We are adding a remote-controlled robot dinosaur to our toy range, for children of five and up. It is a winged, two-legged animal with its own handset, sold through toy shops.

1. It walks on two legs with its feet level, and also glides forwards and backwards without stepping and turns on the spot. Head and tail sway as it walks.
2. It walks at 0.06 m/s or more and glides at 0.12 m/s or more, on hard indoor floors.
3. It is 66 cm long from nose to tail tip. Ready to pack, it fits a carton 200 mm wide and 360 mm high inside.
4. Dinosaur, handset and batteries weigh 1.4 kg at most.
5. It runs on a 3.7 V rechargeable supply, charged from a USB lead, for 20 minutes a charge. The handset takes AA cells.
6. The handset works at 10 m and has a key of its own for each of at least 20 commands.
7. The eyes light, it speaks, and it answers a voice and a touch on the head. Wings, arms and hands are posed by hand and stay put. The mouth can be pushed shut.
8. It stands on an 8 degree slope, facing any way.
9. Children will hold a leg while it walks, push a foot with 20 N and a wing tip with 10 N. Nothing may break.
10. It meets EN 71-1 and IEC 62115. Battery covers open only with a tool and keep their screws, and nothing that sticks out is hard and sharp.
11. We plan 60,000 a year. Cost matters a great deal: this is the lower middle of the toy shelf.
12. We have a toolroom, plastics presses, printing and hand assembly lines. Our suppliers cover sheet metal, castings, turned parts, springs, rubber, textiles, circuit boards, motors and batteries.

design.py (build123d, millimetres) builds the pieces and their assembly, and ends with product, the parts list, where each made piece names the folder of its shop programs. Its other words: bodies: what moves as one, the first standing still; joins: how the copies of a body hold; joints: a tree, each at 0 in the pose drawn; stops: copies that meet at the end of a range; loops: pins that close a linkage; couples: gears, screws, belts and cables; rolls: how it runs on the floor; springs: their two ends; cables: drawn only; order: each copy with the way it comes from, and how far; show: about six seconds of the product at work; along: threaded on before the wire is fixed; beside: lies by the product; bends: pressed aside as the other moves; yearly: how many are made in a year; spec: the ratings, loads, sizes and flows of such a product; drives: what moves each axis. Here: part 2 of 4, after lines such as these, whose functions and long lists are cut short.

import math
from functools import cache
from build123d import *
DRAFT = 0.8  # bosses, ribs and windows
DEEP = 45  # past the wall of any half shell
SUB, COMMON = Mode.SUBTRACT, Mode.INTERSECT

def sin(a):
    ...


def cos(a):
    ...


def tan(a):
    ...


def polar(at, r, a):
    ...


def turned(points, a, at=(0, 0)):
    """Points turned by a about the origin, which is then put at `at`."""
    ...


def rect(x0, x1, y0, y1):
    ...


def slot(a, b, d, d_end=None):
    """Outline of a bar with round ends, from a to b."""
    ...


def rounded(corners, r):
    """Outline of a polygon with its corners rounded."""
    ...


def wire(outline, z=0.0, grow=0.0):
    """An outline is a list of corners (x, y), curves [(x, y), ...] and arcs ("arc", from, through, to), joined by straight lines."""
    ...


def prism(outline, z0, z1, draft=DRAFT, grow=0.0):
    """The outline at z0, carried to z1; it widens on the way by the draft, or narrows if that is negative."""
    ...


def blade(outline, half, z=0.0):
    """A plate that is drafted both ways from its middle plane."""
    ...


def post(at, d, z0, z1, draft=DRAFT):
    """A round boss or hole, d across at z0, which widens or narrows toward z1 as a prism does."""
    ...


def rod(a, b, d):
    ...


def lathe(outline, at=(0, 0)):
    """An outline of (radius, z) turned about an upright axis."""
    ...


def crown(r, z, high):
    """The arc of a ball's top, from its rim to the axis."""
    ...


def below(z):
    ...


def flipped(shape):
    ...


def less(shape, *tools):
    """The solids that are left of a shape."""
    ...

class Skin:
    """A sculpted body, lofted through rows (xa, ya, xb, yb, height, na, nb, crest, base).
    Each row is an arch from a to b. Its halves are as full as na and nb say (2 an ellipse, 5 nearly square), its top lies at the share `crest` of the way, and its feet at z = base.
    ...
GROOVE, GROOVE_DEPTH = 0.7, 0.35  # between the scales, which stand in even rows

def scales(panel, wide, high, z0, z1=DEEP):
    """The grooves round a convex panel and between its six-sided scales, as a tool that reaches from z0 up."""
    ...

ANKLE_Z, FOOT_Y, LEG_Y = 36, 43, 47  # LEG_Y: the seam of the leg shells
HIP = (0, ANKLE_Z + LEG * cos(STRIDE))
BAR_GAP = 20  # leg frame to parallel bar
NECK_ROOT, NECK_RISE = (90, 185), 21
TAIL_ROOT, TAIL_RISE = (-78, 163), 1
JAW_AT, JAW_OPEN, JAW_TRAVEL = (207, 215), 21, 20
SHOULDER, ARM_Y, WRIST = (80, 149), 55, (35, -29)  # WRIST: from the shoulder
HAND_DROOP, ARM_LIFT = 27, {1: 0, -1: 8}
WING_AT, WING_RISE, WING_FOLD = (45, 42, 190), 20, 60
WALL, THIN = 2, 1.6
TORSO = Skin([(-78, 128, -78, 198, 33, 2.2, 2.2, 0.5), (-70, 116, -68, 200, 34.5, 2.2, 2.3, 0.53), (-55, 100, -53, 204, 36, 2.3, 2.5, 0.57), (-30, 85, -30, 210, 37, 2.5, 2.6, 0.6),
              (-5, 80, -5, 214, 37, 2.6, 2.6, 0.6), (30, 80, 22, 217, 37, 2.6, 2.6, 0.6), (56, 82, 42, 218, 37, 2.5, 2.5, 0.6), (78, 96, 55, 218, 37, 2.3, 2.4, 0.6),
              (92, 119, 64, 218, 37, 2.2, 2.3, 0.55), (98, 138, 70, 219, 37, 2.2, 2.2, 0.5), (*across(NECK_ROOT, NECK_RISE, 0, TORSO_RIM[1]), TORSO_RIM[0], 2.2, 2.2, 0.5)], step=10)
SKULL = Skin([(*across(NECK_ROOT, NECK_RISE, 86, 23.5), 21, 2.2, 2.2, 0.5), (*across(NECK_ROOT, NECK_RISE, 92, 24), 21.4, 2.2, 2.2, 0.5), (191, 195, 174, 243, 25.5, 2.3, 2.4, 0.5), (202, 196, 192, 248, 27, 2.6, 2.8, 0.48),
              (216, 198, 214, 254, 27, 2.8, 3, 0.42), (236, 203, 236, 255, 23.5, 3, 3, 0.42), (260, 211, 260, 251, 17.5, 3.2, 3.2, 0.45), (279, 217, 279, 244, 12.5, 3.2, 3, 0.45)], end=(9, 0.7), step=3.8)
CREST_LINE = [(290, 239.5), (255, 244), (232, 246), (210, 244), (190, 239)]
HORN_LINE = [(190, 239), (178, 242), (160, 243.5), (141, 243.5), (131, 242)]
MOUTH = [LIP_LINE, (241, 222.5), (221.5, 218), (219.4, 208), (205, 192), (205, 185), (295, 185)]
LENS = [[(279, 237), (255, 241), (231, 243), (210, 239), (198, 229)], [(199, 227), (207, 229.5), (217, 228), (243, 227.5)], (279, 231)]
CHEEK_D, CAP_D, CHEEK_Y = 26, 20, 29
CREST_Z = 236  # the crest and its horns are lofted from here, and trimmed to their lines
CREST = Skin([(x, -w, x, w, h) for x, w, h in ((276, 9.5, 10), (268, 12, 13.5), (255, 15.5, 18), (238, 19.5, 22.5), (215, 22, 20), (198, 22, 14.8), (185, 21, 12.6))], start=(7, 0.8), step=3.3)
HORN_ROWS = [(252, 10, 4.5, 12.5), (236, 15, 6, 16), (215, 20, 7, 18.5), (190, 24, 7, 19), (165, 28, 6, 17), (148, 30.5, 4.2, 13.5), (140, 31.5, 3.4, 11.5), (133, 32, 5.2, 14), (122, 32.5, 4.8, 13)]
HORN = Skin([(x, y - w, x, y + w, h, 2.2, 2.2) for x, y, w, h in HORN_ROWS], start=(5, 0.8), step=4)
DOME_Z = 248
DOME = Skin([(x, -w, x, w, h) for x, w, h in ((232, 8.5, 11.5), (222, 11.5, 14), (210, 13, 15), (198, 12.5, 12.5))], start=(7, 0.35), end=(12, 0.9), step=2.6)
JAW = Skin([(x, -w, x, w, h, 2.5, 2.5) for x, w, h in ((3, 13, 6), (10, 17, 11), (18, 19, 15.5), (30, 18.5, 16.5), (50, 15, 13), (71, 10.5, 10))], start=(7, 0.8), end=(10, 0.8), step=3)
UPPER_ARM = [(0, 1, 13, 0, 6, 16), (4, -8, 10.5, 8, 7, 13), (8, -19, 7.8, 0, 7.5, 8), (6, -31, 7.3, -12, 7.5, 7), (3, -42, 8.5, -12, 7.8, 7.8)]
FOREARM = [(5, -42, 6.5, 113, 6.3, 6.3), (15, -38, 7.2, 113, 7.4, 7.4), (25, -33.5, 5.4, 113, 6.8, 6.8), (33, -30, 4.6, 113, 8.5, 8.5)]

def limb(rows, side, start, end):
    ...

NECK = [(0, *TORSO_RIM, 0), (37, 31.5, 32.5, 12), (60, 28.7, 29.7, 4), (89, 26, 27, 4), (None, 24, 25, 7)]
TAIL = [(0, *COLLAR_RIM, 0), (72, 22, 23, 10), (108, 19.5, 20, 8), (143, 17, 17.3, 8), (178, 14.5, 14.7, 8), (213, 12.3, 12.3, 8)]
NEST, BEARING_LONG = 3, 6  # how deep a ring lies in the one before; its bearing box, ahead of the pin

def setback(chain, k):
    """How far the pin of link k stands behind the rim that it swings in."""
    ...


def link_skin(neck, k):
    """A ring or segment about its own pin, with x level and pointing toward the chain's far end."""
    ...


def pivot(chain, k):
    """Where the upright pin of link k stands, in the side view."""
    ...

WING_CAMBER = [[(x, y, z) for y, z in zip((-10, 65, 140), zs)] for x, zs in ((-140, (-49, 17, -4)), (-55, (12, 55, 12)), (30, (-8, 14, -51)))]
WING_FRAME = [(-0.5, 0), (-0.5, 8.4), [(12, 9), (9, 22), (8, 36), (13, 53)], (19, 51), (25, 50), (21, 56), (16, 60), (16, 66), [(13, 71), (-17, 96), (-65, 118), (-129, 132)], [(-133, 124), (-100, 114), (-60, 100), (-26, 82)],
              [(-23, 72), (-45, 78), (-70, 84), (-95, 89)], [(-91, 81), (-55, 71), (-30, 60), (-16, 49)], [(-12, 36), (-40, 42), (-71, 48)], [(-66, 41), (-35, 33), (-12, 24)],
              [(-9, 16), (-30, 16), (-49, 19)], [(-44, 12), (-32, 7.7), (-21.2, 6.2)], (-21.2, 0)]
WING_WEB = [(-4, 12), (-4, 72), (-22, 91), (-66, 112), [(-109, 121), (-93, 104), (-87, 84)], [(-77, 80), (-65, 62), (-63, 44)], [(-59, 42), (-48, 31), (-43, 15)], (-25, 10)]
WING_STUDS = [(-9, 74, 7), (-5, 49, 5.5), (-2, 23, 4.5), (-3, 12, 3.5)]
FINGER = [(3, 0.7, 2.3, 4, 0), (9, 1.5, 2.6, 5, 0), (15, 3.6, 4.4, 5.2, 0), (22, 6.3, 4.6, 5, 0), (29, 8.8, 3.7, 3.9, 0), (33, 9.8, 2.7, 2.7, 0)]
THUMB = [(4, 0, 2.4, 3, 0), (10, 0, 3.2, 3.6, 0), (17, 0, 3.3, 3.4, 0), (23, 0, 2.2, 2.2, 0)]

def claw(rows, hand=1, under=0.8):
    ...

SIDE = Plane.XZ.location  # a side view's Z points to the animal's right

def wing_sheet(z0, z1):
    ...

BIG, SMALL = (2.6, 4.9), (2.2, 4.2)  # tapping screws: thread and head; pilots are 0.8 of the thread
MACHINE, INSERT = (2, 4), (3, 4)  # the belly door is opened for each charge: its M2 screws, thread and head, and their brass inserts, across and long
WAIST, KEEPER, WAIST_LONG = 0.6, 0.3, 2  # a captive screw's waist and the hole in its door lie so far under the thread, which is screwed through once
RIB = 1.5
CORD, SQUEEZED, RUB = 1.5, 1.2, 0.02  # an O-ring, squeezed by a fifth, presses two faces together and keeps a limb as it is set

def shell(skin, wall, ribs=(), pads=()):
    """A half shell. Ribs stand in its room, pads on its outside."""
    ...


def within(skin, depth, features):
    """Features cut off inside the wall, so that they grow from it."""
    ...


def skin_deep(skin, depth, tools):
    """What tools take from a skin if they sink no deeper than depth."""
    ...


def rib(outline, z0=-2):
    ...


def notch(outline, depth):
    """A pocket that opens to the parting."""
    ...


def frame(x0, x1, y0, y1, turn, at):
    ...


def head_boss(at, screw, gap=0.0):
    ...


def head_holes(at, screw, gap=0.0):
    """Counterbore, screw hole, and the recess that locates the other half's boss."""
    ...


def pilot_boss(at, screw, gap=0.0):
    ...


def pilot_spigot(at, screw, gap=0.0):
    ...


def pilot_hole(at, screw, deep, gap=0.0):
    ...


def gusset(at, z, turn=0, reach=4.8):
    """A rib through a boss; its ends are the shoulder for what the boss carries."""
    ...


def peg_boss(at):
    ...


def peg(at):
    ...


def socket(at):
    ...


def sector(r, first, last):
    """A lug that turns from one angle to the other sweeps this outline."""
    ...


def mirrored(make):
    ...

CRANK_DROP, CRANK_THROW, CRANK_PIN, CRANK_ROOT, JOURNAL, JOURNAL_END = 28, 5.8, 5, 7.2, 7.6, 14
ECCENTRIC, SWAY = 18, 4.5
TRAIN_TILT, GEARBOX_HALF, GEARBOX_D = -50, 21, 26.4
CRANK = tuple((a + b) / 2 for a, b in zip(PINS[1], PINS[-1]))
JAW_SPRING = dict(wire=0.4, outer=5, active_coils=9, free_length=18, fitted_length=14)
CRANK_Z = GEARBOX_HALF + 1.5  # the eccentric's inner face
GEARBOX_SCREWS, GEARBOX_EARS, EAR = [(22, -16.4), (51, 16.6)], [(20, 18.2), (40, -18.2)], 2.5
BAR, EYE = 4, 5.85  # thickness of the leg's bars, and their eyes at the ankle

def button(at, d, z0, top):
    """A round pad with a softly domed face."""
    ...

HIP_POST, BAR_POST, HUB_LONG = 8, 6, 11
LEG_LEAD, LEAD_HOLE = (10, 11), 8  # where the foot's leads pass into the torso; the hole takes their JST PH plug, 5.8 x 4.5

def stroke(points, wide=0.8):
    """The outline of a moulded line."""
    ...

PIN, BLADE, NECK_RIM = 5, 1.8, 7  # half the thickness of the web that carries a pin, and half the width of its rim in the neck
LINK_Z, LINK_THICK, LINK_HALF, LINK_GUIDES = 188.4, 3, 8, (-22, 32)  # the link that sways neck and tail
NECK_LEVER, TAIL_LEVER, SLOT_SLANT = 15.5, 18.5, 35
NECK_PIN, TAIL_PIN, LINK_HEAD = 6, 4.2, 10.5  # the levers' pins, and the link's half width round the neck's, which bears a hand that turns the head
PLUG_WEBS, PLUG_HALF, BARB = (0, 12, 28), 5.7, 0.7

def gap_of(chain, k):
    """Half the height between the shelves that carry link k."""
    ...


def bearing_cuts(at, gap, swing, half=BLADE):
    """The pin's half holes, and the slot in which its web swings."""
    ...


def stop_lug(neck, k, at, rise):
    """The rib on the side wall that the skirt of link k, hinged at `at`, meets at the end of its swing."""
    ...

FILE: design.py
def pin_blade(gap, root, lever=None):
    """The outline of a pin's web, which reaches to `root` (two corners or more), and the whole pin; a lever carries a second pin up to the sway link."""
    high = gap - 0.2
    outline = [(0, -high), (BEARING_LONG + 1, -high), *root, (BEARING_LONG + 1, high), (0, high)]
    reach, pins = gap + RIB + 1.3, []
    if lever:
        arm, top, d = lever
        tip = -arm - d / 2 - 0.4
        outline += [(-BEARING_LONG - 3, high), (-arm + 4, top - 0.4), (tip, top - 0.4), (tip, high - 4), (-BEARING_LONG - 2, -high + 3)]
        pins += [rod((-arm, top - 3, 0), (-arm, top + LINK_THICK, 0), d)]
    end = min(reach, top - 1) if lever else reach  # the link's end passes over the pin
    return outline, [rod((0, -reach, 0), (0, end, 0), PIN), *pins]


def rimmed(web):
    """A web of the neck: its rim bears a sideways push on the head."""
    return less(prism(web, 0, NECK_RIM, -DRAFT), prism(web, BLADE, NECK_RIM + 1, DRAFT, -2))


def link_box(rear, rise, at, gap, middle):
    """The outline of the box that runs from a link's rear face to the next pin."""
    high, front = gap + RIB, at[0] + BEARING_LONG
    on_rear = lambda y: ((rear - 0.1 - y * sin(rise)) / cos(rise), y)
    if at[1] - middle < 4.5:
        return [on_rear(at[1] - high), (front, at[1] - high), (front, at[1] + high), on_rear(at[1] + high)], [on_rear(at[1] - gap), on_rear(at[1] + gap)]
    return [on_rear(middle - high), (at[0] - 4.5, at[1] - high), (front, at[1] - high), (front, at[1] + high), (at[0] - 7, at[1] + high), on_rear(middle + high)], [on_rear(middle - gap), on_rear(middle + gap)]


def boxed(outline):
    """A box of ribs from its outline, with the pocket cut out. Its rear web is thicker, since the rear face leans."""
    inner = [(outline[0][0] + 0.9, outline[0][1]), *outline[1:-1], (outline[-1][0] + 0.9, outline[-1][1])]
    return less(prism(outline, 0, DEEP, grow=0), prism(inner, -1, DEEP + 1, -DRAFT / 1.3, -RIB + 0.01))


@cache
def link_half(neck, k):
    """What the two halves of a ring or segment share, and where their pegs stand."""
    chain, rise = (NECK, NECK_RISE) if neck else (TAIL, TAIL_RISE)
    skin, back, wall, last = link_skin(neck, k), setback(chain, k), WALL if k == 1 else THIN, not neck and k == 5
    rear, end, (_, wide, high, swing) = back - NEST - (k == 1), back + chain[k][0] - chain[k - 1][0], chain[k]
    at = polar((0, 0), end - (BEARING_LONG + 0.1 if last else setback(chain, k + 1)), rise)
    gap, own = gap_of(chain, k + 1), gap_of(chain, k)
    outline, root = link_box(rear, rise, at, gap, rear * sin(rise) + 2 * neck)
    ribs, pads = boxed(outline), []
    holes = [rod((at[0] - 3, at[1], 0), (at[0] + 12, at[1] + 15 * tan(rise), 0), COLLAR_STEM + 0.15)] if last else bearing_cuts(at, gap, chain[k + 1][3] + 3, NECK_RIM if neck else BLADE)
    ribs += [] if last else [stop_lug(neck, k + 1, at, rise)]
    pegs = turned([(rear + 8, s * (high - 7.5)) for s in (1, -1)] if neck else [(rear + 40, 16), (rear + 40, -16)] if k == 1 else [(rear + 6.5, 0), (rear + 14, 0)], rise)
    ribs += [peg_boss(p) for p in pegs]
    first = back + 0.85 * chain[k - 1][1] * sin(swing) + (7 if neck or k > 1 else 18)
    panel = turned([(first, 0.12 * high if neck else 0.62 * high), (end - (4 if neck else 9), 0.12 * high if neck else 0.45 * high), (end - 4, high + 4), (first, high + 4)], rise)
    if not neck and k == 1:
        ribs += [rib(rect(rear + x + 0.5, rear + x + 2, -gap - 0.5, gap + 2)) for x in PLUG_WEBS[1:]] + [post(TAIL_CAP, CAP_D + 1, TAIL_CAP_Y - 4.6, DEEP)]
        holes += [notch(rect(rear - 1, rear + PLUG_WEBS[2] + 4, -PLUG_HALF - 0.1, PLUG_HALF + 0.1), BLADE + 0.1), post(TAIL_CAP, CAP_SEAT, TAIL_CAP_Y - 2.6, DEEP, 0)]
        pads += [post(TAIL_CAP, CAP_D + 3, 17, TAIL_CAP_Y, -6)]
    elif not neck and k < 4:
        pads += [button((end - 14, -1), 0.85 * wide, wide - 5, wide + 1.6)]
    with BuildPart() as half:
        add(shell(skin, wall, ribs, pads))
        if neck or k > 1:
            web, pins = pin_blade(own, [(x + 1.2, y) for x, y in root], (NECK_LEVER, LINK_Z - pivot(NECK, 1)[1], NECK_PIN) if k == 1 else None)
            add([*(rimmed(web) if neck else [prism(web, 0, BLADE, 0)]), *(s for p in pins for s in less(p, below(0)))])
        add(holes, mode=SUB)
        add(skin_deep(skin, GROOVE_DEPTH, scales(panel, 5.5, 4.5 if neck else 3.6, 11 if neck else 3.5 if k > 1 else 7.5)), mode=SUB)
    return half.part, pegs


def link_piece(neck, k, pegged):
    """The pegged half lies on +z: the right one in the neck, the left one in the tail."""
    common, pegs = link_half(neck, k)
    root = not neck and k == 1
    with BuildPart() as half:
        add(common)
        add([(peg if pegged else socket)(p) for p in pegs], mode=Mode.ADD if pegged else SUB)
        if root:  # its screw sits under the right cap
            add(within(link_skin(neck, k), 1, [(pilot_boss if pegged else head_boss)(TAIL_CAP, SMALL)]) - post(TAIL_CAP, 12, TAIL_CAP_Y - 3, DEEP))
            if pegged:
                add(pilot_spigot(TAIL_CAP, SMALL))
            add([pilot_hole(TAIL_CAP, SMALL, 16)] if pegged else head_holes(TAIL_CAP, SMALL), mode=SUB)
    return half.part if pegged else flipped(half.part)


def make_neck_ring(k, hand):
    return link_piece(True, k, hand > 0)


def make_tail_segment(k, hand):
    return link_piece(False, k, hand < 0)


TAIL_CAP, TAIL_CAP_Y, CAP_SEAT, COLLAR_STEM = (65, 1), 25.3, 17, 6


def make_tail_plug():
    """Pin, lever and the two barbed prongs on which the tail is plugged; a pull of about 35 N draws it off."""
    rear, h = setback(TAIL, 1) - NEST - 1, PLUG_HALF
    catch, gap = rear + PLUG_WEBS[2] + 2.15, gap_of(TAIL, 1)
    prong = [(rear - 0.15, gap - 0.2), (rear - 0.15, h), (catch - 0.1, h), (catch + 0.55, h + BARB + 0.1), (catch + 1.2, h + BARB + 0.1), (catch + 4.5, h - 0.8), (catch + 4.5, h - 2.6), (rear + PLUG_WEBS[1] + 3, h - 3.2)]
    outline, pins = pin_blade(gap, [(x, -y) for x, y in prong] + prong[::-1], (TAIL_LEVER, LINK_Z - pivot(TAIL, 1)[1], TAIL_PIN))
    with BuildPart() as plug:
        add(blade(outline, BLADE + 0.01))
        add(pins)
    return plug.part


def make_cap():
    with BuildPart() as cap:
        add(lathe([(CAP_SEAT / 2 - 0.05, 0), (CAP_D / 2, 0), crown(CAP_D / 2 - 0.05, 0.9, 3.5), ("arc", *crown(7.1, 0.6, 2.1)[:0:-1]),
                   (7.2, -2.4), (CAP_SEAT / 2 - 0.3, -2.4), (CAP_SEAT / 2 - 0.05, -2)]))
    return cap.part


COLLAR_D, COLLAR_LONG, CONE_D, CONE_LONG = 41, 17, 35, 67


def make_tail_collar():
    """Z runs from the last segment's end toward the tip; its widest line is the parting."""
    r, z = COLLAR_D / 2, COLLAR_LONG - 3
    with BuildPart() as collar:
        add(lathe([(0, -5), (COLLAR_STEM / 2 - 0.05, -5), (COLLAR_STEM / 2, 0), ("arc", (12, 0), (15.5, 4.5), (r - 2, z - 3)), ("arc", (r - 1.6, z - 2.8), (r - 0.45, z - 1.7), (r, z)), ("arc", (r - 0.05, z + 0.8), (r - 0.8, z + 2.3), (r - 2, z + 3)),
                   (CONE_D / 2 + 0.1, z + 3), (CONE_D / 2 + 0.1, z), (r - 4.2, z), ("arc", (r - 4.3, z - 3), (13.6, 5.2), (11, 1.9)), (1.5, 1.9), (1.4, -3.4), (0, -3.4)]))
        add([Rot(Z=45 * k) * Pos(17.1, 0, 5.3) * Rot(Y=28) * Solid.make_sphere(1).transform_geometry(Matrix([[1.7, 0, 0, 0], [0, 2.8, 0, 0], [0, 0, 4.6, 0], [0, 0, 0, 1]])) for k in range(8)], mode=SUB)
    return collar.part


def make_tail_cone():
    r = CONE_D / 2
    with BuildPart() as cone:
        add(lathe([(r, 0), (r - 0.04, 3), crown(2.4, CONE_LONG - 1.9, 1.9), (0, CONE_LONG - 8), (1.4, CONE_LONG - 8), (r - 2, 3), (r - 1.9, 0)]))
    return cone.part


def lever_pins():
    """Where the neck's and the tail's lever pins stand, along x."""
    return pivot(NECK, 1)[0] - NECK_LEVER, pivot(TAIL, 1)[0] + TAIL_LEVER


FORK, PRONG = (-CRANK_Z - 5, -CRANK_Z + 0.8), (5.2, 2.8)  # across, at the right eccentric; a prong's root and tip


def make_sway_link():
    """Drawn in plan, from its underside; the fork hangs down to the eccentric."""
    (neck, tail), x, r = lever_pins(), CRANK[0], ECCENTRIC / 2 + 0.15
    run = SWAY + 1.2
    with BuildPart() as link:
        side = [(tail - run - 4.5, LINK_HALF), (neck - run - 10, LINK_HALF), (neck - run - 4, LINK_HEAD), (neck + run + 5, LINK_HEAD)]
        add(prism(rounded([(u, -v) for u, v in side] + side[::-1], 3), 0, LINK_THICK, -DRAFT))
        add(prism(rect(x - r - PRONG[0] - 0.3, x + r + PRONG[0] + 0.3, FORK[0] - 0.3, 0), 0, LINK_THICK, -DRAFT))
        add([Solid.make_loft([wire(rect(x + s * (r - 0.2), x + s * (r - 0.2 + wide), *FORK), z, z * tan(0.55)) for wide, z in zip(PRONG, (0, CRANK[1] - LINK_Z - SWAY - 3))], ruled=True) for s in (1, -1)])
        add([prism(slot((p - run, -run * tan(SLOT_SLANT)), (p + run, run * tan(SLOT_SLANT)), d + 0.3), -1, 4, 0) for p, d in ((neck, NECK_PIN), (tail, TAIL_PIN))], mode=SUB)
    return link.part


# ---------------------------------------------------------------- torso
TORSO_SCREWS = [(56, 207), (86, 130), (-65, 194), (-33, 95), (70, 103)]
GEARBOX_POSTS = turned(GEARBOX_EARS, TRAIN_TILT, CRANK)
BACK_PANELS = [[(34, 196), (66, 196), (61, 222), (33, 222)], [(9, 184), (29, 188), (28, 222), (8, 222)], [(-14, 184), (4, 184), (3, 222), (-15, 222)], [(-59, 180), (-19, 184), (-20, 214), (-58, 206)]]
FLANK_PANELS = [[(44, 131), (66, 127), (66, 138), (44, 142)], [(76, 110), (96, 110), (98, 123), (76, 122)], [(-76, 126), (-56, 122), (-56, 140), (-76, 141)]]
SPEAKER_AT, SPEAKER_TILT, SPEAKER_D = (-38, 199), 13, 28  # under the slots
SWITCH_AT, SWITCH_TILT, SWITCH = (-52, 104.5), -38, (12.8, 6.6, 6.6)  # SS-12D slide switch
MIC_AT, MIC_TILT, MIC_D = (83.5, 115), 58, 6
BOX_AT, BOX_HALF, BOX_RIBS = (20, 89), (43, 12), (-3, 43)  # the battery box, from its flange
BOARD_AT, BOARD_Y, BOARD, BOARD_HOLES = (-33, 128), 15, (56, 44), [(-24, 18), (24, 18), (24, -18), (-5, -18)]
SOCKETS = {"speaker": (-16.5, 18), "head": (-6.5, 18), "stride": (3.5, 18), "gait": (12, 18), "right foot": (24, 10), "left foot": (24, 2), "microphone": (24, -6), "pack": (14, -17.5), "switch": (3.5, -17.5)}
HEAVY, PLUG_HIGH, SIDE_ROW = ("pack", "switch"), 8, 20  # JST XH (2.5 pitch, 3 A) for the heavy leads, PH (2 pitch, 2 A) for the rest; beyond SIDE_ROW they stand upright
MOUNT_LONG, TENON, TENON_Y = 20, 4.4, 24  # the wing mounts' tenons
SHOULDER_PEG, SHOULDER_INSIDE, SHOULDER_Y, ARM_RANGE, ARM_LUG = 8, 30.5, 38.5, (-15, 55), (5.7, 5)  # a peg, and its lug's radius and length
BAR_AT, HIP_TOP, BAR_TOP = (HIP[0] + BAR_GAP, HIP[1]), FOOT_Y - BAR / 2 + HUB_LONG + 0.25, FOOT_Y + BAR / 2 + 0.25


@cache
def torso_half():
    """All that the two halves share."""
    ribs, holes = [], []
    for chain, k, web in ((NECK, 1, NECK_RIM), (TAIL, 1, BLADE)):  # bearing boxes, slotted at both ends for web and lever
        (x, z), high = pivot(chain, k), gap_of(chain, k) + RIB
        outline = rect(x - BEARING_LONG, x + BEARING_LONG, z - high, z + high)
        ribs += less(prism(outline, 0, DEEP), prism(outline, -1, DEEP + 1, -0.6, 0.01 - RIB))
        holes += [bearing_cuts((x, z), high - RIB, 0)[0]] + [notch(rect(x + s * (BEARING_LONG - RIB - 0.2), x + s * 8, z - high - 1, z + high + 1), web + 2) for s in (1, -1)]
    ribs += [rib(rect(x - RIB / 2, x + RIB / 2, LINK_Z - 3, 225)) for x in LINK_GUIDES]
    holes += [notch(rect(x - 2, x + 2, LINK_Z - 0.15, LINK_Z + LINK_THICK + 0.15), LINK_HALF + 0.15) for x in LINK_GUIDES]
    ribs += [rib(frame(s * 9 - RIB / 2, s * 9 + RIB / 2, -3.6, 14, SPEAKER_TILT, SPEAKER_AT)) for s in (1, -1)]
    holes += [notch(frame(s * 9 - 2, s * 9 + 2, -1.3, 1.3, SPEAKER_TILT, SPEAKER_AT), 11.5) for s in (1, -1)]
    holes += [notch(frame(x - 1.2, x + 1.2, 2, 14, SPEAKER_TILT, SPEAKER_AT), 14) for x in (-5.2, 0, 5.2)]
    ribs += [rib(rect(x - RIB / 2, x + RIB / 2, 75, BOX_AT[1] + 5)) for x in BOX_RIBS]
    holes += [notch(rect(BOX_AT[0] - BOX_HALF[0] - 0.15, BOX_AT[0] + BOX_HALF[0] + 0.15, 70, BOX_AT[1] + 8), BOX_HALF[1] + 0.15)]
    holes += [notch(rect(x - 2, x + 2, BOX_AT[1] - 1, BOX_AT[1] + 1), BOX_HALF[1] + 2.7) for x in BOX_RIBS]
    for at, tilt, long, high, deep, mouth in ((SWITCH_AT, SWITCH_TILT, *SWITCH, (3.3, 1.7)), (MIC_AT, MIC_TILT, MIC_D, 2.7, MIC_D, (0.9, 0.9))):
        outline = frame(-long / 2, long / 2, -high / 2, high / 2, tilt, at)
        ribs += less(prism(frame(-long / 2 - 1.4, long / 2 + 1.4, -high / 2 - 8, high / 2 + 1.4, tilt, at), 0, DEEP), prism(outline, -1, DEEP + 1, -0.55, -0.3))
        holes += [prism(outline, deep / 2 + 0.1, -1, grow=0.08), notch(frame(-mouth[0], mouth[0], -16, 0, tilt, at), mouth[1]), notch(frame(-long / 2 + 1.5, long / 2 - 1.5, 0, high / 2 + 2, tilt, at), 1.4)]
    mortise = rect(WING_AT[0], WING_AT[0] + MOUNT_LONG, WING_AT[2] - TENON / 2, WING_AT[2] + TENON / 2)
    ribs += [prism(mortise, TENON_Y - 1.5, DEEP, grow=1.5), post(SHOULDER, SHOULDER_PEG + 6, SHOULDER_INSIDE, DEEP)]
    holes += [prism(mortise, TENON_Y, DEEP, 0.55, 0.05), post(SHOULDER, SHOULDER_PEG, SHOULDER_Y + 0.15, SHOULDER_INSIDE - 0.1, -0.55)]
    holes += [Pos(*SHOULDER) * prism(sector(ARM_LUG[0] + 0.25, *ARM_RANGE), SHOULDER_Y - ARM_LUG[1] - 0.3, SHOULDER_Y + 1, 0.55)]
    pads = [post(SHOULDER, 28.5, 17, SHOULDER_Y - 1.5, -6), post(SHOULDER, 15, 33, SHOULDER_Y, -DRAFT), post(HIP, 12.6, 33, FOOT_Y - BAR / 2 - 0.15, -DRAFT), post(BAR_AT, 10, 33, FOOT_Y - BAR / 2 - 0.15, -DRAFT),
            post(HIP, HIP_POST - 0.15, HIP_TOP, 38, 0.55), post(BAR_AT, BAR_POST - 0.1, BAR_TOP, 38, 0.55)]
    holes += [post(HIP, 4.4, HIP_TOP - 9.5, 30), post(HIP, 0.8 * BIG[0], HIP_TOP + 0.1, HIP_TOP - 10, -0.55), post(BAR_AT, 0.8 * BIG[0], BAR_TOP + 0.1, 30, -0.55)]
    holes += [lathe([(0, 5), (12.4, 5), (10.2, SHOULDER_Y - 3.7), (7.2, SHOULDER_Y - 3.7), (7.1, SHOULDER_INSIDE), (0, SHOULDER_INSIDE)], SHOULDER)]
    holes += [post(CRANK, 2 * CRANK_THROW + CRANK_PIN + 1.4, 30, DEEP), post((HIP[0] + LEG_LEAD[0], HIP[1] + LEG_LEAD[1]), LEAD_HOLE, 30, DEEP)]
    with BuildPart() as half:
        add(shell(TORSO, WALL, ribs, pads))
        add(holes, mode=SUB)
        add(skin_deep(TORSO, GROOVE_DEPTH, [s for p in BACK_PANELS for s in scales(p, 7, 5, 15.5 if p is BACK_PANELS[3] else 4)] + [s for p in FLANK_PANELS for s in scales(p, 7, 5.5, 4)]), mode=SUB)
    return half.part


def make_right_torso_half():
    screws = [(p, 0) for p in TORSO_SCREWS] + [(p, EAR) for p in GEARBOX_POSTS]
    with BuildPart() as half:
        add(torso_half())
        add(within(TORSO, 1, [head_boss(p, BIG, g) for p, g in screws]))
        add([h for p, g in screws for h in head_holes(p, BIG, g)], mode=SUB)
    return half.part


def make_left_torso_half():
    screws, board = [(p, 0) for p in TORSO_SCREWS] + [(p, EAR) for p in GEARBOX_POSTS], turned(BOARD_HOLES, 0, BOARD_AT)
    with BuildPart() as half:
        add(torso_half())
        add(within(TORSO, 1, [post(p, 2 * BIG[0] + 0.33, 0, DEEP, 0.6) for p, _ in screws] + [gusset(p, EAR, TRAIN_TILT) for p in GEARBOX_POSTS] + [post(p, 4.8, BOARD_Y, DEEP) for p in board]))
        add([post(p, 2 * BIG[0] + 0.23, -g - 1, 0.5, 0.6) for p, g in screws])
        add([pilot_hole(p, BIG, 9 if p not in GEARBOX_POSTS else 16, g) for p, g in screws] + [post(p, 0.8 * SMALL[0], BOARD_Y - 0.1, BOARD_Y + 6, -0.55) for p in board], mode=SUB)
    with BuildPart() as left:
        add(flipped(half.part))
    return left.part


PACK_D, PACK_LONG, PACK_X, DOOR_SCREW, DOOR_Z = 19, 54, 7.2, 39.4, -7.5  # an 18500 cell with its protection, wrapped
ROOF, ROOF_THICK, PACK_SOCKET_X, PACK_SOCKET = DOOR_Z + PACK_D + 0.5, 1.7, -28.3, (6, 10.4, 8)  # the pack is unplugged here to be charged


def socket_outline():
    return rect(-PACK_SOCKET[0] / 2, PACK_SOCKET[0] / 2, -PACK_SOCKET[1] / 2, PACK_SOCKET[1] / 2)


def make_battery_box():
    long, wide = BOX_HALF
    front, rear = (PACK_X + s * (PACK_LONG / 2 + 0.35) for s in (1, -1))
    with BuildPart() as box:
        add(Solid.make_loft([wire(rounded(rect(-long, long, -wide, wide), 2), z, -abs(z) * tan(DRAFT)) for z in (DOOR_Z, 0, 2.5)], ruled=True))
        add([prism(rounded(rect(-37.3, 37.3, -wide + 0.3, wide - 0.3), 2), 2, ROOF + ROOF_THICK, -DRAFT), blade(rect(-28, 28, -wide - 2.5, wide + 2.5), 0.9)])
        add([prism(rounded(rect(-35.4, 35.4, -9.7, 9.7), 1), ROOF, DOOR_Z - 1), Pos(PACK_SOCKET_X) * prism(socket_outline(), ROOF - 1, ROOF + 3, 0, 0.1)], mode=SUB)
        add([prism(outline, DOOR_Z + 3, ROOF + 0.5, 0.52) for s in (1, -1) for outline in (rect(front, 36.5, s * 3.9, s * 5.1), rect(rear - 1.2, rear, s * 5.5, s * 10.6))])
        add([post((s * DOOR_SCREW, 0), INSERT[0], DOOR_Z - 0.1, 1.3, -0.55) for s in (1, -1)], mode=SUB)
        add([prism(rect(s * 37.3, s * 41.4, t * 3.6, t * 10.2), 0.8, DOOR_Z - 1) for s in (1, -1) for t in (1, -1)], mode=SUB)
    return box.part


def make_battery_door():
    with BuildPart() as door:
        add(prism(rounded(rect(-BOX_HALF[0], BOX_HALF[0], -BOX_HALF[1], BOX_HALF[1]), 2), 0, 1.8, -3, -0.1))
        add([prism(rect(x - 0.6, x + 0.6, -8, 8), 0.5, -0.3, -1) for x in (-20, 20)])
        add([post((s * DOOR_SCREW, 0), MACHINE[0] - KEEPER, -1, 3, 0) for s in (1, -1)], mode=SUB)
    return door.part


# ---------------------------------------------------------------- head
SKULL_SCREWS, CREST_SCREWS = [(260, 234.5), (205, 233.5)], (267.5, 213)  # under the lens; under the nose horn and in the dome
EYE_AT, EYE_Y, EYE_BOARD, EYE_PEGS, LENS_THICK = (233.5, 235), 10, (41, 11), (-18.7, 18.7), 1.2
EYE_PADS = (18.3, 3.2)  # the eye boards' two leads, one above and one below the rear peg
PALATE_Z, PALATE_RIBS, POST_TOP = 224, (243, 275), 243
TRUNNION, JAW_BEAM, JAW_LEVER, JAW_SPRING_X, JAW_HEEL = 5, 7, 15, -11.5, 13  # a spring behind the hinge holds the jaw open, with its heel on a rib


@cache
def skull_half():
    at, gap = pivot(NECK, 4), gap_of(NECK, 4)
    rear = setback(NECK, 4) - NEST
    outline, root = link_box(rear, NECK_RISE, (rear + 5, 6.5), gap, 6.5)
    web, pins = pin_blade(gap, [(x + 1.2, y) for x, y in root])
    here = lambda shape: Pos(*at) * shape
    spring, floor = JAW_SPRING["outer"] / 2 + 0.2, -1.5 - JAW_SPRING["fitted_length"]
    in_jaw = lambda x0, x1, y0, y1: frame(x0, x1, y0, y1, -JAW_OPEN, JAW_AT)
    ribs = [here(s) for s in boxed(outline)] + [post(JAW_AT, 9, 21.5, DEEP)]
    ribs += [rib(in_jaw(-8.4, 0.05, -JAW_HEEL - 0.3, 1.6 - JAW_HEEL), 0)]
    ribs += less(rib(in_jaw(JAW_SPRING_X - spring - 1.3, JAW_SPRING_X + spring + 1.3, floor - 1.4, floor + 4.5), 0), prism(in_jaw(JAW_SPRING_X - 1.7, JAW_SPRING_X + 1.7, floor + 0.8, floor + 6), -1, DEEP + 1, -0.6))
    ribs += [rib(rect(x - RIB / 2, x + RIB / 2, PALATE_Z - 1.4, PALATE_Z + 3.4), 7 if x < 260 else 4) for x in PALATE_RIBS]
    ribs += [post(EYE_AT, 4.6, EYE_Y + 1.2, DEEP)] + [post((EYE_AT[0] + x, EYE_AT[1]), 2.8, EYE_Y + 1.2, DEEP) for x in EYE_PEGS]
    holes = [prism(MOUTH, -1, DEEP), prism([CREST_LINE, (184.5, 240.5), (184.5, 275), (290, 275)], -1, DEEP), notch(in_jaw(JAW_SPRING_X - spring, JAW_SPRING_X + spring, floor, floor + 6), spring)]
    holes += [notch(rect(x - 2, x + 2, PALATE_Z - 0.05, PALATE_Z + 2.05), 12.2 if x < 260 else 7.2) for x in PALATE_RIBS]
    holes += [post(EYE_AT, 0.8 * SMALL[0], EYE_Y, EYE_Y + 7.2, -0.55)] + [prism(rounded(rect(EYE_AT[0] + s * 3.4, EYE_AT[0] + s * 16.3, 230.5, 239), 1.5), 14, DEEP) for s in (1, -1)]
    with BuildPart() as half:
        add(shell(SKULL, WALL, ribs, [post(JAW_AT, CHEEK_D - 0.5, CHEEK_Y, 10, 2)]))
        add(holes, mode=SUB)
        add(skin_deep(SKULL, 0.9, [prism(LENS, 3, DEEP)]), mode=SUB)
        add(skin_deep(SKULL, 0.6, [prism([(168, 243), (184, 215), (187, 222), (198, 234), (180, 239)], 8, DEEP)]), mode=SUB)  # the scoop behind the eye
        add([here(s) for s in (*rimmed(web), *less(pins[0], below(0)))])
        add([post((EYE_AT[0] + x, EYE_AT[1]), 1.4, EYE_Y + 1.5, EYE_Y - 0.2, -1) for x in EYE_PEGS])
        add([lathe([(0, 6), (11.2, 6), (10.6, 24.4), (4.7, 24.4), (4.6, 21.5), (0, 21.5)], JAW_AT), post(JAW_AT, TRUNNION + 0.25, 21, DEEP, 0.55), post(JAW_AT, CAP_SEAT, CHEEK_Y - 2.6, DEEP, 0)], mode=SUB)
    return half.part


def make_right_skull_half():
    with BuildPart() as half:
        add(skull_half())
        add(within(SKULL, 1.3, [head_boss(p, SMALL) for p in SKULL_SCREWS]))
        add([h for p in SKULL_SCREWS for h in head_holes(p, SMALL)], mode=SUB)
    return half.part


def make_left_skull_half():
    with BuildPart() as half:
        add(skull_half())
        add(within(SKULL, 1.3, [post(p, 2 * SMALL[0] + 0.33, 0, DEEP, 0.6) for p in SKULL_SCREWS]))
        add([post(p, 2 * SMALL[0] + 0.23, -1, 0.5, 0.6) for p in SKULL_SCREWS])
        add([pilot_hole(p, SMALL, 12) for p in SKULL_SCREWS], mode=SUB)
    with BuildPart() as left:
        add(flipped(half.part))
    return left.part


@cache
def make_right_lens():
    with BuildPart() as lens:
        add(prism(LENS, 3, DEEP, -0.1, -0.02))
        add(SKULL.solid(0.83 - LENS_THICK), mode=COMMON)
        add(SKULL.solid(0.83), mode=SUB)
    return lens.part


def make_left_lens():
    return mirrored(make_right_lens)


def dome_outline(grow):
    return [("arc", (232, -8.6 - grow), (239.4 + grow, 0), (232, 8.6 + grow)), [(232, 8.6 + grow), (222, 11.7 + grow), (210, 13.2 + grow), (198, 12.9 + grow)], (183, 12.9 + grow), (183, -12.9 - grow),
            [(198, -12.9 - grow), (210, -13.2 - grow), (222, -11.7 - grow), (232, -8.6 - grow)]]


def under_crest():
    """All that lies below the lines of crest and horns."""
    return SIDE * prism([CREST_LINE, HORN_LINE, (118, HORN_LINE[-1][1]), (118, 220), (290, 220)], -50, 50, 0)


NOSE_SEAT, NOSE_PEG, TOUCH_X, FOIL_Z = 250, 6, 201, 259.3


def make_crest():
    """Scaled crest and both swept horns, in one soft moulding; from CREST_Z."""
    deck, nose = DOME_Z - CREST_Z, (CREST_SCREWS[0], 0)
    ribs = [prism([(x + 3, y - w - 2), (x + 3.8, y - w - 2), (x + 0.8, y), (x + 3.8, y + w + 2), (x + 3, y + w + 2), (x, y)], 10, 30, 0.1)
            for x, y, w in ((x, 32 - (x - 133) * 0.147, 7) for x in range(150, 228, 5))]
    hollow = Skin([(x, y - w + 2, x, y + w - 2, h - 2.6, 2.2, 2.2) for x, y, w, h in HORN_ROWS[2:5]], start=(8, 0.6), end=(10, 0.6), step=4).solid()
    with BuildPart() as horn:
        add(HORN.solid())
        add(skin_deep(HORN, 0.55, ribs), mode=SUB)
    with BuildPart() as middle:
        add(CREST.solid())
        add(skin_deep(CREST, GROOVE_DEPTH, scales([(241, -11), (262, -7), (262, 7), (241, 11)], 4.5, 3.8, 11)), mode=SUB)
    with BuildPart() as room:
        add(CREST.solid(WALL))
        add([prism(dome_outline(1.6), deck - 1.8, 30), post(nose, 9.6, POST_TOP - CREST_Z, 30), post((CREST_SCREWS[1], 0), 6, POST_TOP - CREST_Z, 30)], mode=SUB)
    with BuildPart() as crest:
        add(middle.part)
        add([horn.part, horn.part.mirror(Plane.XZ)])
        add(post(nose, 10.6, 9, NOSE_SEAT - CREST_Z, -5))
        add(room.part, mode=SUB)
        add([hollow, hollow.mirror(Plane.XZ)], mode=SUB)
        add([Pos(Z=-CREST_Z) * under_crest(), prism(dome_outline(0), deck, 30), post(nose, NOSE_PEG, POST_TOP - CREST_Z + 1.8, 30, 0.55), post(nose, 9.8, NOSE_SEAT - CREST_Z, 30)], mode=SUB)
        add(post((CREST_SCREWS[1], 0), 5.4, POST_TOP - CREST_Z, deck - 1))
        add([post((x, 0), SMALL[0] + 0.3, 0, 14, 0.55) for x in CREST_SCREWS] + [post((TOUCH_X, 0), 2.5, 0, 14, 0.55)], mode=SUB)
    return crest.part


def make_head_dome():
    at = (CREST_SCREWS[1], 0)
    with BuildPart() as dome:
        add(shell(DOME, THIN, [head_boss(at, SMALL)]))
        add([post(at, SMALL[1] + 0.5, 1.6, DEEP), post(at, SMALL[0] + 0.3, -1, 3, 0)], mode=SUB)
    return dome.part


def make_nose_horn():
    with BuildPart() as horn:
        add(Solid.make_loft([Wire.make_circle(r, Plane((x, 0, z))) for x, z, r in ((0, 0, 4.7), (-1.1, 8, 3.3), (-2.1, 16, 2.15), (-2.2, 17.2, 1.6), (-2.25, 17.8, 0.6))], ruled=True))
        add(post((0, 0), NOSE_PEG + 0.04, 0, -2.9, -0.55))
        add(post((0, 0), 3.2, -3, 6, -6), mode=SUB)
    return horn.part


def tooth(at, z, high, d=3.8):
    way = math.copysign(1, high)
    return lathe([(0, z - way), (d / 2, z - way), (d / 2 - 0.25, z + high * 0.55), (0.8, z + high - way * 0.3), (0.5, z + high), (0, z + high)], at)

def make_palate():
    """The roof of the mouth with the upper teeth, of which the rear pair stops the jaw; its posts take the crest's screws. From its underside."""
    side = [(209, 5), (236, 8), (240, 12), (246, 12), (249, 15), (258, 13.5), (270, 10), (274, 7), (280, 6), (283, 2)]
    with BuildPart() as palate:
        add(prism(side + [(x, -y) for x, y in side[::-1]], 0, 2, -DRAFT))
        add([tooth((x, s * y), 0, -high) for x, y, high in ((251, 12.4, 7.75), (259, 11, 6.7), (268, 8.3, 5.8), (279, 3.8, 4.8)) for s in (1, -1)])
        add([post((x, 0), 5.2, 1, POST_TOP - PALATE_Z, -0.6) for x in CREST_SCREWS])
        add([post((x, 0), 0.8 * SMALL[0], POST_TOP - PALATE_Z + 0.1, 5, -0.55) for x in CREST_SCREWS], mode=SUB)
    return palate.part


TONGUE_SCREW = 63


def make_jaw():
    """Drawn upside down, as it is moulded: +z is the chin."""
    at = (TONGUE_SCREW, 0)
    cheek = lambda s: Solid.make_loft([wire(rect(x0, x1, s * y0, s * y1), z) for x0, x1, y0, y1, z in ((12, 30, 15.2, 18.2, 0), (17, 29.7, 15.4, 17.4, -6), (21, 28.5, 15.5, 16.9, -8))], ruled=True)
    beam = [(0, 25.5), (TRUNNION / 2 - 0.4, 25.5), (TRUNNION / 2, 25), (TRUNNION / 2, 21.3), (JAW_BEAM / 2, 20.9)]
    heels = [prism(rect(0, 7, s * 2, s * 4.2), 3, JAW_HEEL, -DRAFT) for s in (1, -1)]
    with BuildPart() as jaw:
        add(shell(JAW, 1.8, [post(at, 4.8, 0, DEEP), rib(rect(-5, 4, -20, 20), 0), rib(rect(29, 30.5, -20, 20), 0), *(rib(rect(12, 30, s * 15.1, s * 22), 0) for s in (1, -1))], heels))
        add([blade(rect(-JAW_LEVER, 0, -4, 4), 1.5), Rot(X=90) * lathe([(r, -z) for r, z in beam] + beam[::-1]).rotate(Axis.Z, -23),
             post((JAW_SPRING_X, 0), JAW_SPRING["outer"] - 1.1, 1, 3.5, -8)])
        add([cheek(1), cheek(-1)])
        add([pilot_hole(at, SMALL, 7.5), prism(slot((0.3, -4.5), (0.3, 4.5), 2.6), 2.6, -5), *(prism(slot((0, s * 8.6), (0, s * 18.4), 2.6), 1.5, -5) for s in (1, -1))], mode=SUB)
    return jaw.part


def make_tongue():
    """The floor of the mouth with the lower teeth; it lies on the jaw's rim."""
    side = [(30.4, 18), (50, 14.7), (71, 10.2), (77.5, 7), (80.6, 0)]
    with BuildPart() as tongue:
        add(prism([(14, -13), (30.4, -14.6), [(x, -y) for x, y in side] + side[-2::-1], (30.4, 14.6), (14, 13)], 0, 2, -10))
        add([tooth((x, s * y), 2, 4.2) for x, y in ((38, 13.8), (47.5, 12.2), (56, 10.6), (66, 8.4), (75.5, 4.4)) for s in (1, -1)])
        add([prism(slot((x, s * 1.5), (x - 5, s * 7), 0.8), 1.6, 3, 3) for x in range(24, 60, 5) for s in (1, -1)] + [prism(slot((16, 0), (58, 0), 0.8), 1.6, 3, 3)], mode=SUB)
        add([post((TONGUE_SCREW, 0), SMALL[0] + 0.3, -1, 3, 0), post((TONGUE_SCREW, 0), SMALL[1] + 0.5, 1.2, 3)], mode=SUB)
    return tongue.part


# ---------------------------------------------------------------- arms
ARM_SCREW, ARM_PEG, HAND_HALF, HAND_PIN, HAND_RANGE, HAND_LUG = (15, -38), (8, -18), 3.5, 4, (-35, 15), 4.4


@cache
def arm_half(inner):
    upper, fore = limb(UPPER_ARM, inner, (12, 0.9), (8, 1)), limb(FOREARM, inner, (3, 1), None)
    reach, tip = ARM_Y - SHOULDER_Y - RUB, ARM_Y - SHOULDER_INSIDE + SQUEEZED
    with BuildPart() as room:
        add(upper.solid(THIN))
        add(limb([*FOREARM[:2], (21, -35.3, 6.1, 113, 7, 7)], inner, (4, 1), (6, 1)).solid(THIN))
        add([(head_boss if inner else pilot_boss)(ARM_SCREW, SMALL), peg_boss(ARM_PEG)], mode=SUB)
    with BuildPart() as half:
        add(upper.solid())
        add(fore.solid())
        add(lathe([(0, 1), (5.7, 1), crown(5.5, 6, 5)], WRIST))
        if inner:
            add([post((0, 0), 14, 11, reach, -DRAFT), post((0, 0), SHOULDER_PEG - 0.25, reach, tip, -0.55), prism(sector(ARM_LUG[0], 0, 0), reach + ARM_LUG[1], 13, 0.55)])
        add([*room.part.solids(), below(0), post(WRIST, 12.4, HAND_HALF + (RUB if inner else 0.2), -1)], mode=SUB)
        add(post(WRIST, HAND_PIN + 0.25, 3, HAND_HALF + 3.2, 0), mode=SUB)
        if inner:
            add(Pos(*WRIST) * Rot(Z=180 - HAND_DROOP) * prism(sector(HAND_LUG + 0.25, *HAND_RANGE), 3, HAND_HALF + 2.7, 0), mode=SUB)
            add([*head_holes(ARM_SCREW, SMALL), socket(ARM_PEG), post((0, 0), 0.8 * BIG[0], tip + 0.1, tip - 9.3, -0.55)], mode=SUB)
        else:
            add([pilot_spigot(ARM_SCREW, SMALL), peg(ARM_PEG)])
            add([pilot_hole(ARM_SCREW, SMALL, 5.6), post(WRIST, HAND_PIN + 2.7 * CORD, 3, HAND_HALF + SQUEEZED, 0)], mode=SUB)
            add(skin_deep(upper, GROOVE_DEPTH, scales([(3, -8), (10, -6), (13, -20), (8, -37), (3, -37)], 4.5, 4, 4)), mode=SUB)
    return half.part


def make_right_arm_outer():
    return arm_half(False)


def make_left_arm_outer():
    return mirrored(make_right_arm_outer)


def make_left_arm_inner():
    return arm_half(True)


def make_right_arm_inner():
    return mirrored(make_left_arm_inner)


@cache
def make_right_hand():
    h, r = HAND_HALF, HAND_PIN / 2
    with BuildPart() as hand:
        add(Rot(X=90) * lathe([(0, -h - 2.9), (r - 0.3, -h - 2.9), (r, -h - 2.5), (r, -h), (5, -h), (5.8, -h + 1), (5.8, h - 1), (5, h), (r, h), (r, h + 2.5), (r - 0.3, h + 2.9), (0, h + 2.9)]).rotate(Axis.Z, -23))
        for finger in (claw(FINGER), claw(FINGER, -1), Pos(11, 0) * Rot(Z=-68) * claw(THUMB)):
            add(finger)
        add(Plane.XZ * prism(sector(HAND_LUG, 180, 180), 1 - h, -h - 2.4, 0))
        add([prism(slot((15.5, s * 3.9), (26, s * 7.7), 3), 2, -6, 4) for s in (1, -1)] + [prism(rounded(rect(-2, 2, -1.4, 1.4), 0.8), 3, -7, 2)], mode=SUB)  # cored from below
    return hand.part


def make_left_hand():
    with BuildPart() as hand:
        add(make_right_hand())
        mirror(about=Plane.XZ, mode=Mode.REPLACE)
    return hand.part


# ---------------------------------------------------------------- wings, drawn as the left one
KNUCKLE, WING_THICK = 11, 3.4
WING_PIN, WING_PIN_STEP, WING_PIN_LONG, WING_LUG = (7, 4.8), 8, 16.5, (5.3, 6)  # a stepped pin, and its lug's radius and length


def on_wing(x, y):
    """The height of the wing's middle sheet."""
    u, v = (x + 140) / 170, (y + 10) / 150
    return sum(math.comb(2, i) * u ** i * (1 - u) ** (2 - i) * math.comb(2, j) * v ** j * (1 - v) ** (2 - j) * WING_CAMBER[i][j][2] for i in range(3) for j in range(3))


def wing_layer(outline, z0, z1, lean=-1):
    return (wing_sheet(z0, z1) & prism(outline, -40, 40, 0.6 * lean, -0.4 * lean)).solid()


def knuckle_pockets():
    return [prism(rounded(rect(x, x + 7, -2.9, 2.9), 1), 2.3, -7) for x in (-20, -11.3)] + [prism(slot((-1.8, 0), (WING_PIN_STEP - 2.2, 0), 1.8), 1.2, -7)]


def wing_pilot(long=8):
    """The screw hole in the pin's end, which a side core forms."""
    return Rot(Y=90) * post((0, 0), 0.8 * SMALL[0] - 0.08, WING_PIN_LONG - 7.2, WING_PIN_LONG - 7.2 + long, 0.6)


@cache
def make_left_wing():
    half, root, end = WING_THICK / 2, WING_PIN[0] / 2, WING_PIN[1] / 2
    spars = [[(-30, 92), (-60, 107), (-95, 119), (-124, 127)], [(-30, 67), (-55, 76), (-75, 82), (-88, 85)], [(-18, 32), (-36, 37), (-52, 42), (-63, 45)], [(-13, 12), (-24, 12), (-34, 13), (-42, 15.5)]]
    with BuildPart() as wing:
        add(wing_layer(WING_FRAME, -half, half))
        add([Rot(Y=90) * lathe([(0, -22.5), (KNUCKLE / 2 - 1, -22.5), (KNUCKLE / 2, -21.5), (KNUCKLE / 2, -RUB), (root, -RUB), (root - 0.08, WING_PIN_STEP - 0.5), (root - 0.5, WING_PIN_STEP), (end, WING_PIN_STEP),
                                 (end - 0.08, WING_PIN_LONG - 0.4), (end - 0.4, WING_PIN_LONG), (0, WING_PIN_LONG)]).rotate(Axis.Z, 67),
             Plane.YZ * prism(sector(WING_LUG[0], 0, 0), -1, WING_LUG[1], 0), prism(rect(-20.7, -1, 0, KNUCKLE / 2 + 1.1), 0, 2.8, -DRAFT)])
        add([s for x, y, d in WING_STUDS for z in [on_wing(x, y) + half + 0.6] for s in less(lathe([(0, z - 7), (d / 2 + 0.1, z - 7), crown(d / 2 - 0.1, z, d / 4)], (x, y)), wing_sheet(-30, -1))])
        add([s for line in spars for s in less(prism(stroke(line), -5, 40, 0.1), wing_sheet(-30, half - 0.5))], mode=SUB)
        add([s for k in range(13) for s in less(prism(frame(-0.45, 0.45, -4, 4, -39, (4 - 2.1 * k, 76.5 + 1.7 * k)), -5, 40, 0.1), wing_sheet(-30, half - 0.6))], mode=SUB)  # the ribbed leading edge
        add([wing_pilot(), *knuckle_pockets()], mode=SUB)
    return wing.part


def make_right_wing():
    with BuildPart() as wing:
        add(make_left_wing())
        mirror(about=Plane.XZ, mode=Mode.REPLACE)
    return wing.part


@cache
def make_left_membrane():
    top = -WING_THICK / 2 - 0.06
    seams = [[(-84, 106), (-76, 97), (-66, 96), (-60, 84)], [(-56, 96), (-50, 90), (-41, 89), (-37, 78)], [(-57, 69), (-54, 57), (-46, 53), (-45, 44)], [(-37, 60), (-35, 51), (-28, 48), (-27, 41)], [(-41, 32), (-37, 25), (-30, 23), (-28, 18)]]
    with BuildPart() as web:
        add(wing_layer(WING_WEB, top - 1.8, top, 1))
        add([s for line in seams for s in less(prism([(x - 0.45, y - 0.3) for x, y in line] + [(x + 0.45, y + 0.3) for x, y in line[::-1]], -8, 40, 0.1), wing_sheet(-30, top - 0.3))], mode=SUB)
    return web.part


def make_right_membrane():
    with BuildPart() as web:
        add(make_left_membrane())
        mirror(about=Plane.XZ, mode=Mode.REPLACE)
    return web.part


def wing_mount(hand):
    """Seen from the front: Z runs forward along the hinge, and X outward."""
    reach, t = WING_AT[1] - TENON_Y - 0.3, TENON / 2
    with BuildPart() as mount:
        add(prism([(-reach, -t), (-5.5, -t), (-5.5, -5.5), (4.7, -5.5), (6.7, -3.5), (6.7, 4), (4, 6.7), (-5.5, 6.7), (-5.5, t), (-reach, t)], 0, MOUNT_LONG, -0.52))
        add([post((0, 0), WING_PIN[0] + 0.25, -0.2, WING_PIN_STEP + 0.3, -0.55), post((0, 0), WING_PIN[1] + 0.25, WING_PIN_STEP, WING_PIN_LONG, -0.55),
             prism(sector(WING_LUG[0] + 0.2, WING_RISE, WING_RISE + WING_FOLD), WING_LUG[1] + 0.3, -1, 0.55), post((0, 0), 8.4, WING_PIN_LONG - SQUEEZED, MOUNT_LONG + 1)], mode=SUB)
        if hand > 0:
            mirror(about=Plane.YZ, mode=Mode.REPLACE)
    return mount.part


def make_right_wing_mount():
    return wing_mount(1)


def make_left_wing_mount():
    return wing_mount(-1)


# ---------------------------------------------------------------- handset, seen from the keys; y = 0 is its lower edge
HANDSET_SIDE = [(36, 0), (45, 2.5), (50, 14), (54.5, 45), (55, 75), (53, 90), (46, 96), (25, 97.5)]
HANDSET, HANDSET_DRAFT = [HANDSET_SIDE + [(0, 98)] + [(-x, y) for x, y in HANDSET_SIDE[::-1]]], 2
HANDSET_SCREWS = [(s * x, y) for s in (1, -1) for x, y in ((24, 87), (19, 13))]
KEY_RING, KEY_TOP, KEY_TRAVEL, PAD_Z, FRONT_TOP, BACK_TOP = (0, 61), 10, 0.6, 1.6, 8, 19.5
BAY, BAY_AT, BAY_FLOOR, CELL_Y, HANDSET_SEAT = (28.5, 18.5), (0, 46), 2.6, 10.6, 1.5
VENT, VENT_DEPTH = 1.5, 0.3  # air ways in the mat's underside join the rooms under the keys, and run out at both edges
VENTS = [((-55, KEY_RING[1]), (55, KEY_RING[1])), ((-31, 25), (31, 25)), ((0, 16), (0, 88)), *(((s * 34, 28), (s * 34, 85)) for s in (1, -1))]
CELL_PADS = (43, 45)  # where the cells' leads are soldered to the board
HANDSET_BOARD = [(-42, 8), (42, 8), (48, 40), (48, 86), (42, 93), (-42, 93), (-48, 86), (-48, 40)]


def keys():
    """Each key's middle and outline."""
    out = [(KEY_RING, [("arc", *(polar(KEY_RING, 8.4, a + t) for t in (0, 90, 180))) for a in (0, 180)])]
    out += [(polar(KEY_RING, 15, a), [("arc", *(polar(KEY_RING, 20.3, a + t) for t in (-38, 0, 38))), ("arc", *(polar(KEY_RING, 10.6, a + t) for t in (32, 0, -32)))]) for a in (0, 90, 180, 270)]
    out += [((0, 88), [("arc", (-12, 85), (0, 84.2), (12, 85)), ("arc", (12, 85), (13.5, 87.3), (12, 89.6)), ("arc", (12, 89.6), (0, 92), (-12, 89.6)), ("arc", (-12, 89.6), (-13.5, 87.3), (-12, 85))])]
    out += [((0, 34), rounded([(-9, 38), (-9, 33), (0, 28.5), (9, 33), (9, 38)], 1.5)), ((0, 16), rounded([(-7.5, 14), (-4, 11.5), (4, 11.5), (7.5, 14), (7.5, 18.5), (0, 21.5), (-7.5, 18.5)], 1.5))]
    for s in (1, -1):
        out += [((s * x, y), rounded(rect(s * x - w, s * x + w, y - 4, y + 4), 2.2)) for x, y, w in ((35, 85, 5.5), (36, 73.5, 6.3), (36.5, 62, 6.8), (36.3, 50.5, 6.6), (34.5, 39, 6.2))]
        out += [((s * 31, 23), rounded([(s * x, y) for x, y in ((25, 14), (33, 13), (38, 31), (28, 31.5))], 2)), ((s * 13, 25.5), rounded([(s * x, y) for x, y in ((5, 24.5), (12, 21.5), (20, 21.5), (20, 27), (13, 30))], 1.4))]
    return out


def handset_body(top, wall=0.0):
    side = (top - 4) * tan(HANDSET_DRAFT)
    levels = [(0, 0), (top - 4, side), (top - 2, side + 0.5), (top - 0.6, side + 1.8), (top, side + 3.6)]
    return Solid.make_loft([wire(HANDSET, z - wall * (0.5 if not z else min(inset / 3.8 + 0.3, 1)), -inset - wall * (1 - inset / 6)) for z, inset in levels], ruled=True)


def make_handset_front():
    with BuildPart() as front:
        add(handset_body(FRONT_TOP))
        add(handset_body(FRONT_TOP, 1.8), mode=SUB)
        add([post(p, 4.8, PAD_Z, FRONT_TOP - 1) for p in HANDSET_SCREWS] + [post((x, y), 2.6, PAD_Z + 1, FRONT_TOP - 1) for x, y in ((-25, 72), (25, 72), (-24, 44), (24, 44))])
        add([prism(outline, FRONT_TOP - 2.5, FRONT_TOP + 1, 0, 0.3) for _, outline in keys()] + [post(p, 0.8 * SMALL[0], PAD_Z - 0.1, FRONT_TOP - 1, -0.55) for p in HANDSET_SCREWS], mode=SUB)
    return front.part


def make_key_mat():
    with BuildPart() as mat:
        add(prism(HANDSET_BOARD, 0, 1, 0, 0.7))
        add([Solid.make_loft([wire(outline, z, -inset) for z, inset in ((0.5, 0), (KEY_TOP - PAD_Z - 0.7, 0.12), (KEY_TOP - PAD_Z, 0.8))], ruled=True) for _, outline in keys()])
        add([post(p, 5.2, -1, 2, 0) for p in HANDSET_SCREWS] + [prism(outline, -1, KEY_TRAVEL, 0, 0.85) for _, outline in keys()], mode=SUB)  # each key hangs on a thin web over its pads, which a spot of carbon ink under it bridges
        add([prism(slot(a, b, VENT), -1, VENT_DEPTH, 0) for a, b in VENTS], mode=SUB)
    return mat.part


def make_handset_back():
    """Drawn as it is moulded: +z is its back. The bay takes two AA cells, 14.5 x 50.5, between contacts that slide into its end walls."""
    in_bay = lambda x0, x1, y0, y1: turned(rect(x0, x1, y0, y1), 0, BAY_AT)
    bay, ledge = in_bay(-BAY[0], BAY[0], -BAY[1], BAY[1]), BACK_TOP - 1.8
    with BuildPart() as back:
        add(handset_body(BACK_TOP))
        add(handset_body(BACK_TOP, 1.8), mode=SUB)
        add([prism(bay, 1, BACK_TOP - 0.5, grow=1.5), prism(bay, BACK_TOP - 3.4, BACK_TOP - 0.5, grow=3.2), *(post(p, 7, 0, BACK_TOP - 1) for p in HANDSET_SCREWS), *(post((x, BAY_AT[1]), 2.6, 0, 2) for x in (-22, 22))])
        add([prism(in_bay(2.5 - BAY[0], BAY[0] - 2.5, -BAY[1], BAY[1]), BAY_FLOOR, BACK_TOP + 1), prism(bay, ledge, BACK_TOP + 1, grow=1.8)], mode=SUB)
        slots = [in_bay(BAY[0] - 0.8, BAY[0], t * CELL_Y - 5.6, t * CELL_Y + 5.6) for t in (1, -1)] + [in_bay(-BAY[0], 0.8 - BAY[0], -CELL_Y - 5.6, CELL_Y + 5.6)]
        windows = [in_bay(s * (BAY[0] - 2.9), s * (BAY[0] - 0.4), t * CELL_Y - 4, t * CELL_Y + 4) for s in (1, -1) for t in (1, -1)]
        add([prism(outline, BAY_FLOOR, ledge + 1, 0.55) for outline in slots + windows], mode=SUB)
        add([post(BAY_AT, 5, 2, ledge, -0.55), prism(in_bay(-20, 20, -0.8, 0.8), 2, 12, -0.55)])
        add([post(BAY_AT, 0.8 * SMALL[0], BACK_TOP, 11.5, -0.55), *(h for p in HANDSET_SCREWS for h in (post(p, SMALL[1] + 0.5, HANDSET_SEAT, BACK_TOP + 1), post(p, SMALL[0] + 0.3, -3, 3, 0)))], mode=SUB)
        add([prism(in_bay(BAY[0] - 0.5, BAY[0] + 3, s * CELL_Y - 1.8, s * CELL_Y + 1.8), 8, 0, 0.55) for s in (1, -1)], mode=SUB)  # the leads are soldered to the contacts' backs
    return back.part


def make_handset_door():
    with BuildPart() as door:
        add(prism(rect(-BAY[0], BAY[0], -BAY[1], BAY[1]), 0, 1.8, -DRAFT, 1.65))
        add([post((0, 0), SMALL[0] - KEEPER, -1, 3, 0), *(prism(slot((x, -6), (x, 6), 1.2), 1.4, 2, 3) for x in (19, 21.5, 24))], mode=SUB)
    return door.part


# ---------------------------------------------------------------- bare boards
def main_board_outline():
    x, y = BOARD[0] / 2, BOARD[1] / 2
    return [(-x + 18, -y), (x, -y), (x, y), (-x, y), (-x, -y + 18)]


def bare_board(outline, thick, holes):
    with BuildPart() as board:
        with BuildSketch():
            Polygon(*outline, align=None)
            for x, y, d in holes:
                with Locations((x, y)):
                    Circle(d / 2, mode=SUB)
        extrude(amount=thick, dir=(0, 0, 1))
    return board.part


BOARD_HOLE = 2.4


def make_main_board():
    return bare_board(main_board_outline(), 1.6, [(*p, BOARD_HOLE) for p in BOARD_HOLES])


def make_eye_board():
    return bare_board(rect(-EYE_BOARD[0] / 2, EYE_BOARD[0] / 2, -EYE_BOARD[1] / 2, EYE_BOARD[1] / 2), 1.2, [(0, 0, BOARD_HOLE)] + [(x, 0, 1.5) for x in EYE_PEGS])


def make_handset_board():
    return bare_board(HANDSET_BOARD, 1.6, [(*p, BOARD_HOLE) for p in HANDSET_SCREWS])


# ---------------------------------------------------------------- bought parts
def make_screw(screw, long, flange=0):
    """A pan-head screw for plastics, with or without a flange."""
    d, head = screw
    rim = [(flange / 2, 0), (flange / 2, 0.6), (head / 2, 0.6)] if flange else [(head / 2, 0)]
    with BuildPart() as part:
        add(lathe([(0, -long), (0.1 * d, -long), (d / 2, 0.8 * d - long), (d / 2, 0), *rim, (head / 2, 0.48 * d), (head / 3, 0.83 * d), (0, 0.83 * d)]))
        add([prism(frame(-0.3 * d, 0.3 * d, -0.22, 0.22, a, (0, 0)), 0.35 * d, d, 3) for a in (0, 90)], mode=SUB)
    return part.part
